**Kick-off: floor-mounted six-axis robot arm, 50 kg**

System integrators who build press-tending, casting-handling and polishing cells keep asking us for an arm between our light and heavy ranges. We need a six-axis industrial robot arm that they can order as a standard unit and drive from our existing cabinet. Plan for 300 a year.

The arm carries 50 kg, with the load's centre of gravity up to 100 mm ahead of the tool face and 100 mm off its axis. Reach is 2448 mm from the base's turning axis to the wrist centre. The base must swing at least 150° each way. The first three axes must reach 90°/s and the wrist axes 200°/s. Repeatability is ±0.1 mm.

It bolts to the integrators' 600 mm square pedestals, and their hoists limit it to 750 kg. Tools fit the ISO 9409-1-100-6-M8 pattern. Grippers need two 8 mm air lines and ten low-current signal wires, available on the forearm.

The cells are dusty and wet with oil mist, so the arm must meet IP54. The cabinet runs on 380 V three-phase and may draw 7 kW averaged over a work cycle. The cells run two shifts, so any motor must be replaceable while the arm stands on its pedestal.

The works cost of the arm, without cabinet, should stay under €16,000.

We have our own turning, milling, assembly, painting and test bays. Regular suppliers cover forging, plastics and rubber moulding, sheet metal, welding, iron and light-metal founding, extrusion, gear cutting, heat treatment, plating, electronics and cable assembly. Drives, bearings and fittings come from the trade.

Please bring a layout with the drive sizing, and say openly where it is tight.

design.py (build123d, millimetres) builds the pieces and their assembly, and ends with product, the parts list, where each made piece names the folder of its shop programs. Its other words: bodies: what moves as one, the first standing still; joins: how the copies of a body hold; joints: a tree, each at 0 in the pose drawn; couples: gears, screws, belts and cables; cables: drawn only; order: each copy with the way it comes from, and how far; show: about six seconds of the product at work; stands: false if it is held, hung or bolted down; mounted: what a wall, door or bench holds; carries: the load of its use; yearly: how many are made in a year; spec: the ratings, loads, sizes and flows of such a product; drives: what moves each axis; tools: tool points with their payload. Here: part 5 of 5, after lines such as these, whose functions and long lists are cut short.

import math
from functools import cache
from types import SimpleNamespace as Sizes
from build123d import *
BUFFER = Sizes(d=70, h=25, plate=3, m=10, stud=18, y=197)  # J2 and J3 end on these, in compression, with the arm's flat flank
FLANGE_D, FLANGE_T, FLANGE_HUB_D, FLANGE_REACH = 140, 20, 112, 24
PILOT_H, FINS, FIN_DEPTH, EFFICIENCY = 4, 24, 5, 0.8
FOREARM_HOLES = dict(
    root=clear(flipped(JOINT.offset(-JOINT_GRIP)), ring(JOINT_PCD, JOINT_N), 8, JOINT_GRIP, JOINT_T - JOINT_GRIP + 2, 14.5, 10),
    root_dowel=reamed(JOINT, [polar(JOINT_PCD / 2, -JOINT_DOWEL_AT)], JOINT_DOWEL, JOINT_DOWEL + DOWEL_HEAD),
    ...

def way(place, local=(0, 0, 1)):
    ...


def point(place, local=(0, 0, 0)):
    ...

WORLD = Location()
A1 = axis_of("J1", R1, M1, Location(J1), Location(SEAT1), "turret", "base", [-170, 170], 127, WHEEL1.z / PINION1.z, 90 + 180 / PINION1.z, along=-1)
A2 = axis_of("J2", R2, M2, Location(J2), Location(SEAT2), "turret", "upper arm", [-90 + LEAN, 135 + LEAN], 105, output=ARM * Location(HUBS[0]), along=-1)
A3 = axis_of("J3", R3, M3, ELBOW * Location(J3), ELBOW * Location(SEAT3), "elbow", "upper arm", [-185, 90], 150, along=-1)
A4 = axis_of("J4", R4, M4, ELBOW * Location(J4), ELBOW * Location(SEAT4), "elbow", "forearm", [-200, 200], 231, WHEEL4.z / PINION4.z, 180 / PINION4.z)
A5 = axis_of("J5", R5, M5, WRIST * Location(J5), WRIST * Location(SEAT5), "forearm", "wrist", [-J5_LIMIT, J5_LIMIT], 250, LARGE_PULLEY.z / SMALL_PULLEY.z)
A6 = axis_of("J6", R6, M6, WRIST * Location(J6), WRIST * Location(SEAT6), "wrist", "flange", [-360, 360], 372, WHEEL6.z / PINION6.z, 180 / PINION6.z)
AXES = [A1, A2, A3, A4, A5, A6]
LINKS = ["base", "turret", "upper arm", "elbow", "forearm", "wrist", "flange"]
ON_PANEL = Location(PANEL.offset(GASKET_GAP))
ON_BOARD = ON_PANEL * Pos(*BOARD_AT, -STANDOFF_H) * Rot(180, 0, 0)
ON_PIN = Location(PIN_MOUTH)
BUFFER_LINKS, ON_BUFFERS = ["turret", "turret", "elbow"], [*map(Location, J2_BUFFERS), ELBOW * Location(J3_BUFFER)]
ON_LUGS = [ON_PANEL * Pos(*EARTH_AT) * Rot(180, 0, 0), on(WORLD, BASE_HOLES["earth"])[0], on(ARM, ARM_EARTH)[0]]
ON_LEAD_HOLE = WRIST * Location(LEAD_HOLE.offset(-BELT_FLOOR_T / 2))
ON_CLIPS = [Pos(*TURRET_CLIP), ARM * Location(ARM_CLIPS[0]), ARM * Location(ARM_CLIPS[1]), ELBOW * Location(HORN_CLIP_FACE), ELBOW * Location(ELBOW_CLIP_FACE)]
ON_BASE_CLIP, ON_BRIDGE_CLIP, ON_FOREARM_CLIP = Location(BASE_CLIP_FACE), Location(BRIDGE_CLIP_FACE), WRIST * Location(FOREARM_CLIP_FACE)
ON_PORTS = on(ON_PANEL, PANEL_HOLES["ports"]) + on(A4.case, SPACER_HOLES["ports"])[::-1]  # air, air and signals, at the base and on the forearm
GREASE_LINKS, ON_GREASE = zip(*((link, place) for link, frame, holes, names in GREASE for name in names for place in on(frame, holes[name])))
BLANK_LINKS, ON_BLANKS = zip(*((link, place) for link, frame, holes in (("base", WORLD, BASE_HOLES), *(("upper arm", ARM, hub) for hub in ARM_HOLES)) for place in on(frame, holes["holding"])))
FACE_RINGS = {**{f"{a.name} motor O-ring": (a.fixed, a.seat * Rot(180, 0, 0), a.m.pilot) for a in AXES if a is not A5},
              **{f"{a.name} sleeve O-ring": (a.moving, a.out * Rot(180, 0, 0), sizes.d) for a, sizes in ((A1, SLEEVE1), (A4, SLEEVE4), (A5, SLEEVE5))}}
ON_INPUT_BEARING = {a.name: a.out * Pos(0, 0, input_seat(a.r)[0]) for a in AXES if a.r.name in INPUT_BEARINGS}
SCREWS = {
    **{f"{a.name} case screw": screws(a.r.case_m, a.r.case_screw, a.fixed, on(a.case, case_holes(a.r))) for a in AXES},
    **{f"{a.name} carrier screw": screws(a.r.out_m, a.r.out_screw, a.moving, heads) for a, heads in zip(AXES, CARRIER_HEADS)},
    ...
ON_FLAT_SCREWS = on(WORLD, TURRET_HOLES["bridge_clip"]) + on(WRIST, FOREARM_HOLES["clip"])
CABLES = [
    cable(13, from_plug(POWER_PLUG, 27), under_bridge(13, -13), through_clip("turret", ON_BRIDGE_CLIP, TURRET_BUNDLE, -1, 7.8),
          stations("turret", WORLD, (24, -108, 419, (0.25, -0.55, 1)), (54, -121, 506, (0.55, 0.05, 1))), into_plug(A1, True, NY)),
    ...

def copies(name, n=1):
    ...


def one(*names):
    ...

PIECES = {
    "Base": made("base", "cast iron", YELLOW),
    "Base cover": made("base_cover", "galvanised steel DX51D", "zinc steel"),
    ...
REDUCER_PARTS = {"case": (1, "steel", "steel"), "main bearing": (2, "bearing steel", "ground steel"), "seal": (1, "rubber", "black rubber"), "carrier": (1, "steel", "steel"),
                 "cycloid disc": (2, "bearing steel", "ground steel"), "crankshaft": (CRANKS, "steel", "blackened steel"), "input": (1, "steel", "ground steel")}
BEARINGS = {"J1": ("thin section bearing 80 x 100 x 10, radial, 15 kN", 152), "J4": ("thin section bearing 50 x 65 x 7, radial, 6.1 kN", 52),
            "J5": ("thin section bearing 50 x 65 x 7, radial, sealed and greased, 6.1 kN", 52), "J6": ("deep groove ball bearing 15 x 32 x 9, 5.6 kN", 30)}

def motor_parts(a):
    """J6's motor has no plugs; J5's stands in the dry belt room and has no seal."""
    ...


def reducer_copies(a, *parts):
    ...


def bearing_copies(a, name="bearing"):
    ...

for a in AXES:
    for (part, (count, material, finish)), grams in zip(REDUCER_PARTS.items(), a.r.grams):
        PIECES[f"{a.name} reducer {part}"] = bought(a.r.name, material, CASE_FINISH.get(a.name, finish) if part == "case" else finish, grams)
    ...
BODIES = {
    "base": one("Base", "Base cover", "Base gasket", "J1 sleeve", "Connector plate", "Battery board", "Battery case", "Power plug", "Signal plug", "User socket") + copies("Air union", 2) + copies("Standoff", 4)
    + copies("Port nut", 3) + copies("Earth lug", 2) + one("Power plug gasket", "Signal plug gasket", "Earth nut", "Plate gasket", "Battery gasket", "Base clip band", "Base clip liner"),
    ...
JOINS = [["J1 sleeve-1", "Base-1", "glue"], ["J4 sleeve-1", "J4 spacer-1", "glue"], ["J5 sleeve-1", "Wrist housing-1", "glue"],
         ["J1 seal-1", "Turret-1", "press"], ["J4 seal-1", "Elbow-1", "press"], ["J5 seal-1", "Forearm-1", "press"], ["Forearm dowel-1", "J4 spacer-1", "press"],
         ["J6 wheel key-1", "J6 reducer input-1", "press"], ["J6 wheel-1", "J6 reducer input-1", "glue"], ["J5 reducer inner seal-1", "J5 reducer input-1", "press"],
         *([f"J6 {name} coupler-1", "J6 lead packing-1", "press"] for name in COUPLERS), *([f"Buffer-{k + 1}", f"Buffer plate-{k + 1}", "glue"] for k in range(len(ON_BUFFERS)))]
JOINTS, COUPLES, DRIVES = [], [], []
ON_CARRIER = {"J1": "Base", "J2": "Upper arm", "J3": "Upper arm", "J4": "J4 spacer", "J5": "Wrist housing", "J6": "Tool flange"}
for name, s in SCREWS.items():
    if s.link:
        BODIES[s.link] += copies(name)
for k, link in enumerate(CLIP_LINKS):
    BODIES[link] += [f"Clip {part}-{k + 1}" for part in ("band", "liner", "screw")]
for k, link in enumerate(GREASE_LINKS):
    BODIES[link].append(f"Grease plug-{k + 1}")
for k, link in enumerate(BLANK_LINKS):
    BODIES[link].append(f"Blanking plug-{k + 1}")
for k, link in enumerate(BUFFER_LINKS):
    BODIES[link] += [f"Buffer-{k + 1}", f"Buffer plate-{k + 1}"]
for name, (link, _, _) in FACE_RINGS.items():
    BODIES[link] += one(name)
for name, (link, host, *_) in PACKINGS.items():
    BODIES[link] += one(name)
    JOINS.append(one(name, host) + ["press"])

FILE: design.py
for a, parent, child in zip(AXES, LINKS, LINKS[1:]):
    rotor, geared = f"{a.name} rotor", a.name in BEARINGS
    shaft = f"{a.name} input" if geared else rotor
    BODIES[a.fixed] += reducer_copies(a, "case", "main bearing", "seal") + one(f"{a.name} O-ring", *(f"{a.name} motor {part}" for part in motor_parts(a) if part != "rotor"))
    BODIES[a.moving] += reducer_copies(a, "carrier", "cycloid disc", "crankshaft") + one(f"{a.name} dowel", f"{a.name} carrier O-ring")
    BODIES[rotor] += one(f"{a.name} motor rotor", f"{a.name} key")
    BODIES[shaft] += reducer_copies(a, "input")
    JOINS += [one(f"{a.name} dowel", ON_CARRIER[a.name]) + ["press"], one(f"{a.name} key", f"{a.name} motor rotor") + ["press"],
              one(f"{a.name} reducer seal", f"{a.name} reducer case") + ["press"]]
    if "seal" in motor_parts(a):
        JOINS.append(one(f"{a.name} motor seal", f"{a.name} motor housing") + ["press"])
    JOINTS += [{"name": a.name, "type": "hinge", "on": parent, "moves": child, "at": point(a.case), "axis": a.direction, "range": a.limits},
               {"name": rotor, "type": "hinge", "on": a.fixed, "moves": rotor, "at": point(a.seat), "axis": a.direction}]
    COUPLES.append({"follows": shaft, "drive": a.name, "ratio": a.r.ratio if a.fixed == parent else -a.r.ratio, "between": one(f"{a.name} reducer input", f"{a.name} reducer crankshaft"), "unit": True})
    if geared:
        outer, balls, inner = bearing_copies(a)
        BODIES[a.fixed].append(outer)
        BODIES[shaft] += [balls, inner]
        JOINS.append([inner, f"{a.name} reducer input-1", "press"])
        JOINTS.append({"name": shaft, "type": "hinge", "on": a.fixed, "moves": shaft, "at": point(a.case), "axis": a.direction})
        COUPLES.append({"follows": rotor, "drive": shaft, "between": one("J5 motor pulley", "J5 pulley"), "belt": "J5 belt-1"} if a is A5 else
                       {"follows": rotor, "drive": shaft, "ratio": -a.stage, "between": one(f"{a.name} pinion", f"{a.name} wheel")})
    if a.name in ON_INPUT_BEARING:
        outer, balls, inner = bearing_copies(a, "reducer bearing")
        BODIES[a.moving].append(outer)
        BODIES[shaft] += [balls, inner]
        JOINS.append([inner, f"{a.name} reducer input-1", "press"])
    gain = a.stage * a.r.ratio * EFFICIENCY  # a reducer takes 2.5 times its rating in starting and stopping
    DRIVES.append({"joint": a.name, "by": one(f"{a.name} motor stator", f"{a.name} motor rotor"), "rated": int(min(a.m.rated * gain, a.r.rated)),
                   "peak": int(min(a.m.peak * gain, 2.5 * a.r.rated)), "speed": a.speed, "brake": True})


# ---------------------------------------------------------------- order of assembly
def put(names, place, travel, local=(0, 0, 1)):
    """Comes from the side to which the place's z, or the local direction, points."""
    return {"put": names if isinstance(names, list) else [names if names[0] == "@" else f"{names}-1"], "from": way(place, local), "travel": travel}


def drive_in(name, more=10):
    return put(copies(name), SCREWS[name].places[0], SCREWS[name].length + more)


def group(name, *steps):
    return {"group": name, "steps": list(steps)}


BACK = (0, 0, -1)


def reducer_group(a, *more):
    parts = [part for part in REDUCER_PARTS if part != "input" or a.name in BEARINGS]
    unit = reducer_copies(a, *parts) + (one("J5 reducer inner seal") if a is A5 else []) + (bearing_copies(a, "reducer bearing") if a.name in ON_INPUT_BEARING else [])
    o_ring_on = {"put": one(f"{a.name} O-ring"), "in_place": "opened"}  # stretched over the pilot into its groove
    return group(f"{a.name} reducer", {"put": unit}, o_ring_on, put(f"{a.name} carrier O-ring", a.out, 20), *more)


def dowel_in(a):
    """It is pressed into the bare link, which lies on the anvil."""
    return put(f"{a.name} dowel", a.out, 20, BACK)


def wheel_on(a, *steps):
    """The wheel, then the bearing, which is pressed on by its inner ring.
    The shaft is backed under its wheel, or through the carrier's bore on J6, so that the reducer's own bearing takes no press force."""
    return reducer_group(a, *steps, put(bearing_copies(a), a.case, 30, BACK))


def ring_in(name):
    return put(name, FACE_RINGS[name][1], 20)


def pack(name):
    return {"put": one(name), "in_place": "wound"}


def motor_group(a, *more):
    return group(f"{a.name} motor", {"put": one(*(f"{a.name} motor {part}" for part in motor_parts(a)))}, put(f"{a.name} key", a.rotor, 20, (1, 0, 0)), *more)


def motor_in(a):
    return [ring_in(f"{a.name} motor O-ring"), put(f"@{a.name} motor", a.seat, 160, BACK), drive_in(f"{a.name} motor screw")]


def clip_in(k):
    return [put([f"Clip band-{k + 1}", f"Clip liner-{k + 1}"], ON_CLIPS[k], 80 if k else 40), put([f"Clip screw-{k + 1}"], ON_CLIPS[k], 30)]


def grease_in(link):
    return [put([f"Grease plug-{k + 1}"], place, 120) for k, place in enumerate(ON_GREASE) if GREASE_LINKS[k] == link]


def blanks_in(link):
    return put([f"Blanking plug-{k + 1}" for k, other in enumerate(BLANK_LINKS) if other == link], ON_BLANKS[BLANK_LINKS.index(link)], 30)


def buffer_on(k):
    return put([f"Buffer plate-{k + 1}", f"Buffer-{k + 1}"], ON_BUFFERS[k], BUFFER.stud + 10)


# The harness is made up and tested on the bench, without plugs that don't pass its ways. It is drawn in from the base as the links go together,
# ahead of each clip, packing and cover; it has no step of its own
ORDER = [
    {"put": one("Base")},
    dowel_in(A1),
    blanks_in("base"),
    *grease_in("base"),
    put("J1 sleeve", WORLD, 60),
    put("J1 sleeve O-ring", WORLD, 200),
    wheel_on(A1, put("J1 wheel", A1.case, 60, BACK), drive_in("J1 wheel screw")),
    group("turret", {"put": one("Turret")}, put("J1 seal", A1.case, 200), put("@J1 reducer", A1.case, 200), drive_in("J1 case screw"), put("Stop pin", ON_PIN, 80)),
    put("@turret", WORLD, 220),
    drive_in("J1 carrier screw"),
    put(["Earth lug-2"], ON_LUGS[1], 20),
    drive_in("Base earth screw"),
    put(one("Base clip band", "Base clip liner"), ON_BASE_CLIP, 120, (0, -0.3, 1)),
    drive_in("Base clip screw"),
    pack("J1 packing"),
    put("Base gasket", WORLD, 20, BACK),
    put("Base cover", WORLD, 20, BACK),
    drive_in("Base cover screw"),
    put(one("Bridge clip band", "Bridge clip liner"), ON_BRIDGE_CLIP, 60, (0, -1, 0.05)),
    put("Bridge clip screw", ON_FLAT_SCREWS[0], 30),
    motor_group(A1, put("J1 pinion", A1.rotor, 90), drive_in("J1 pinion screw", 20)),
    *motor_in(A1),
    buffer_on(0),
    buffer_on(1),
    reducer_group(A2),
    put("@J2 reducer", A2.case, 220),
    drive_in("J2 case screw"),
    motor_group(A2, put("J2 reducer input", A2.rotor, 90), drive_in("J2 input screw")),
    *motor_in(A2),
    *grease_in("turret"),
    *clip_in(0),
    group("arm", {"put": one("Upper arm")}, dowel_in(A2), dowel_in(A3), blanks_in("upper arm")),
    put("@arm", A2.case, 120),
    drive_in("J2 carrier screw"),
    reducer_group(A3),
    motor_group(A3, put("J3 reducer input", A3.rotor, 70), drive_in("J3 input screw")),
    wheel_on(A4, put("J4 wheel", A4.case, 40, BACK), drive_in("J4 wheel screw")),
    motor_group(A4, put("J4 pinion", A4.rotor, 60), put("J4 set screw", A4.rotor, 20, (1, 0, 0))),
    group("spacer", {"put": one("J4 spacer")}, put("Forearm dowel", A4.case, 20), dowel_in(A4), put("J4 sleeve", A4.case, 40, BACK), put("J4 sleeve O-ring", A4.case, 160, BACK),
          put(["Air union-3", "Air union-4", "User socket-2"], ON_PORTS[-1], 40)),
    group("elbow", {"put": one("Elbow")}, put("@J3 reducer", A3.case, 200), drive_in("J3 case screw"), *grease_in("elbow"), *motor_in(A3), buffer_on(2), *clip_in(4),
          put("J4 seal", A4.case, 130), put("@J4 reducer", A4.case, 130), drive_in("J4 case screw"), *motor_in(A4),
          put("@spacer", A4.case, 170), drive_in("J4 carrier screw", 130)),
    put("@elbow", A3.case, 160, BACK),
    drive_in("J3 carrier screw"),
    *clip_in(1),
    put(["Earth lug-3"], ON_LUGS[2], 60),
    drive_in("Arm earth screw", 50),
    *clip_in(2),
    *clip_in(3),
    pack("J3 lead packing"),
    pack("J4 packing"),
    wheel_on(A6, put("J6 wheel key", A6.case, 20, (1, 0, 0)), put("J6 wheel", A6.case, 40, BACK)),
    group("flange", {"put": one("Tool flange")}, dowel_in(A6)),
    group("wrist", {"put": one("Wrist housing")}, dowel_in(A5), put("J5 sleeve", A5.case, 40, BACK), put("J5 sleeve O-ring", A5.case, 150, BACK),
          put("@J6 reducer", A6.case, 80), drive_in("J6 case screw"), put("@flange", A6.case, 30), drive_in("J6 carrier screw"), *grease_in("wrist")),
    reducer_group(A5),
    motor_group(A5),
    motor_group(A6, put("J6 pinion", A6.rotor, 40), put("J6 set screw", A6.rotor, 20, (1, 0, 0))),
    # The J5 shaft is drawn into its rear bearing from the belt's side, by its tapped end and against the inner ring, so that no balls take the press force.
    # J6's flying leads are fed through the J5 sleeve, one coupler after the other, and drawn after the motor as it goes home.
    group("forearm", {"put": one("Forearm")}, put(bearing_copies(A5), A5.case, 200), put("J5 seal", A5.case, 200), put("@J5 reducer", A5.case, 200), drive_in("J5 case screw"),
          *grease_in("forearm"), put("J5 slide", A5.seat, 40), drive_in("Slide screw"), drive_in("Jack screw"), put("@J5 motor", A5.seat, 260, BACK), drive_in("J5 motor screw", 190),
          put("J5 motor pulley", A5.seat, 40), put("J5 set screw", A5.rotor, 20, (1, 0, 0)), put("J5 pulley", A5.case, 40, BACK), drive_in("J5 pulley screw"),
          {"put": one("J5 belt"), "in_place": "wound"},  # endless: it is slipped on with the slide slackened
          put("@wrist", A5.case, 260), drive_in("J5 carrier screw"), ring_in("J6 motor O-ring"),
          {"put": ["@J6 motor"], "path": [way(A6.seat, (0, 0, -40)), way(A6.seat, (-150, 0, 0))]}, drive_in("J6 motor screw", 145),
          put(one("Forearm clip band", "Forearm clip liner"), A4.case, 400, BACK), put("Forearm clip screw", ON_FLAT_SCREWS[1], 40)),
    put("@forearm", A4.case, 40),
    *({"put": [copy], "path": [way(A4.case, (0, 0, 45)), way(place, (*spot, 0))]}
      for copy, place, spot in zip(copies("Forearm screw"), SCREWS["Forearm screw"].places, FOREARM_HOLES["root"].spots)),
    put(one("J6 power coupler", "J6 encoder coupler"), ON_LEAD_HOLE, 90),
    pack("J5 packing"),
    pack("J6 lead packing"),
    put("Motor cover", A5.case, 60),
    drive_in("Motor cover screw", 60),
    put("Belt cover", A5.case, 60, BACK),
    drive_in("Belt cover screw"),
    group("panel", {"put": one("Connector plate")}, put(one("Power plug gasket", "Signal plug gasket"), ON_PANEL, 20), put(one("Power plug", "Signal plug"), ON_PANEL, 40),
          put(one("Battery case", "Battery gasket"), ON_PANEL, 40), drive_in("Plug screw"),
          put(copies("Air union", 2) + one("User socket"), ON_PANEL, 40), put(copies("Port nut", 3), ON_BOARD, 30),
          drive_in("Earth screw"), put(["Earth lug-1"], ON_BOARD, 20), put("Earth nut", ON_BOARD, 20), put(copies("Standoff", 4), ON_BOARD, 20), put("Battery board", ON_BOARD, 30), drive_in("Board screw")),
    put("Plate gasket", ON_PANEL, 20),
    put("@panel", ON_PANEL, 60),
    drive_in("Plate screw")]


product = {
    "name": "Six-axis industrial robot, 50 kg, 2448 mm reach",
    "yearly": 300,
    "pieces": PIECES,
    "bodies": BODIES,
    "joins": JOINS,
    "joints": JOINTS,
    "couples": COUPLES,
    "drives": DRIVES,
    "tools": [{"on": "Tool flange-1", "at": point(A6.case, (0, 0, FLANGE_REACH)), "payload_kg": 50}],
    "cables": CABLES,
    "order": ORDER,
    "show": [{"move": {"J1": -55, "J2": 50, "J3": -20, "J5": 66.5}, "seconds": 1.2},
             {"move": {"J2": 62, "J3": -12, "J5": 46.5, "J6": 90}, "seconds": 0.6},
             {"move": {"J1": 0, "J2": 10, "J3": -10, "J4": 150, "J5": -50, "J6": -100}, "seconds": 1.3},
             {"move": {"J1": 120, "J2": 50, "J3": -20, "J4": 180, "J5": -66.5, "J6": -280}, "seconds": 1.3},
             {"move": {"J2": 62, "J3": -12, "J5": -46.5}, "seconds": 0.5},
             {"move": {"J1": 0, "J2": 0, "J3": 0, "J4": 0, "J5": 0, "J6": 0}, "seconds": 1.4}],
    "carries": [{"on": ["Tool flange-1"], "newtons": 490}],
    "stands": False,
    "mounted": ["Base-1"],
    "spec": {"grams": 650000, "volts": 380, "watts": 7000, "ip": 54, "mates": [["Tool flange-1", "PCD 100"]]}}
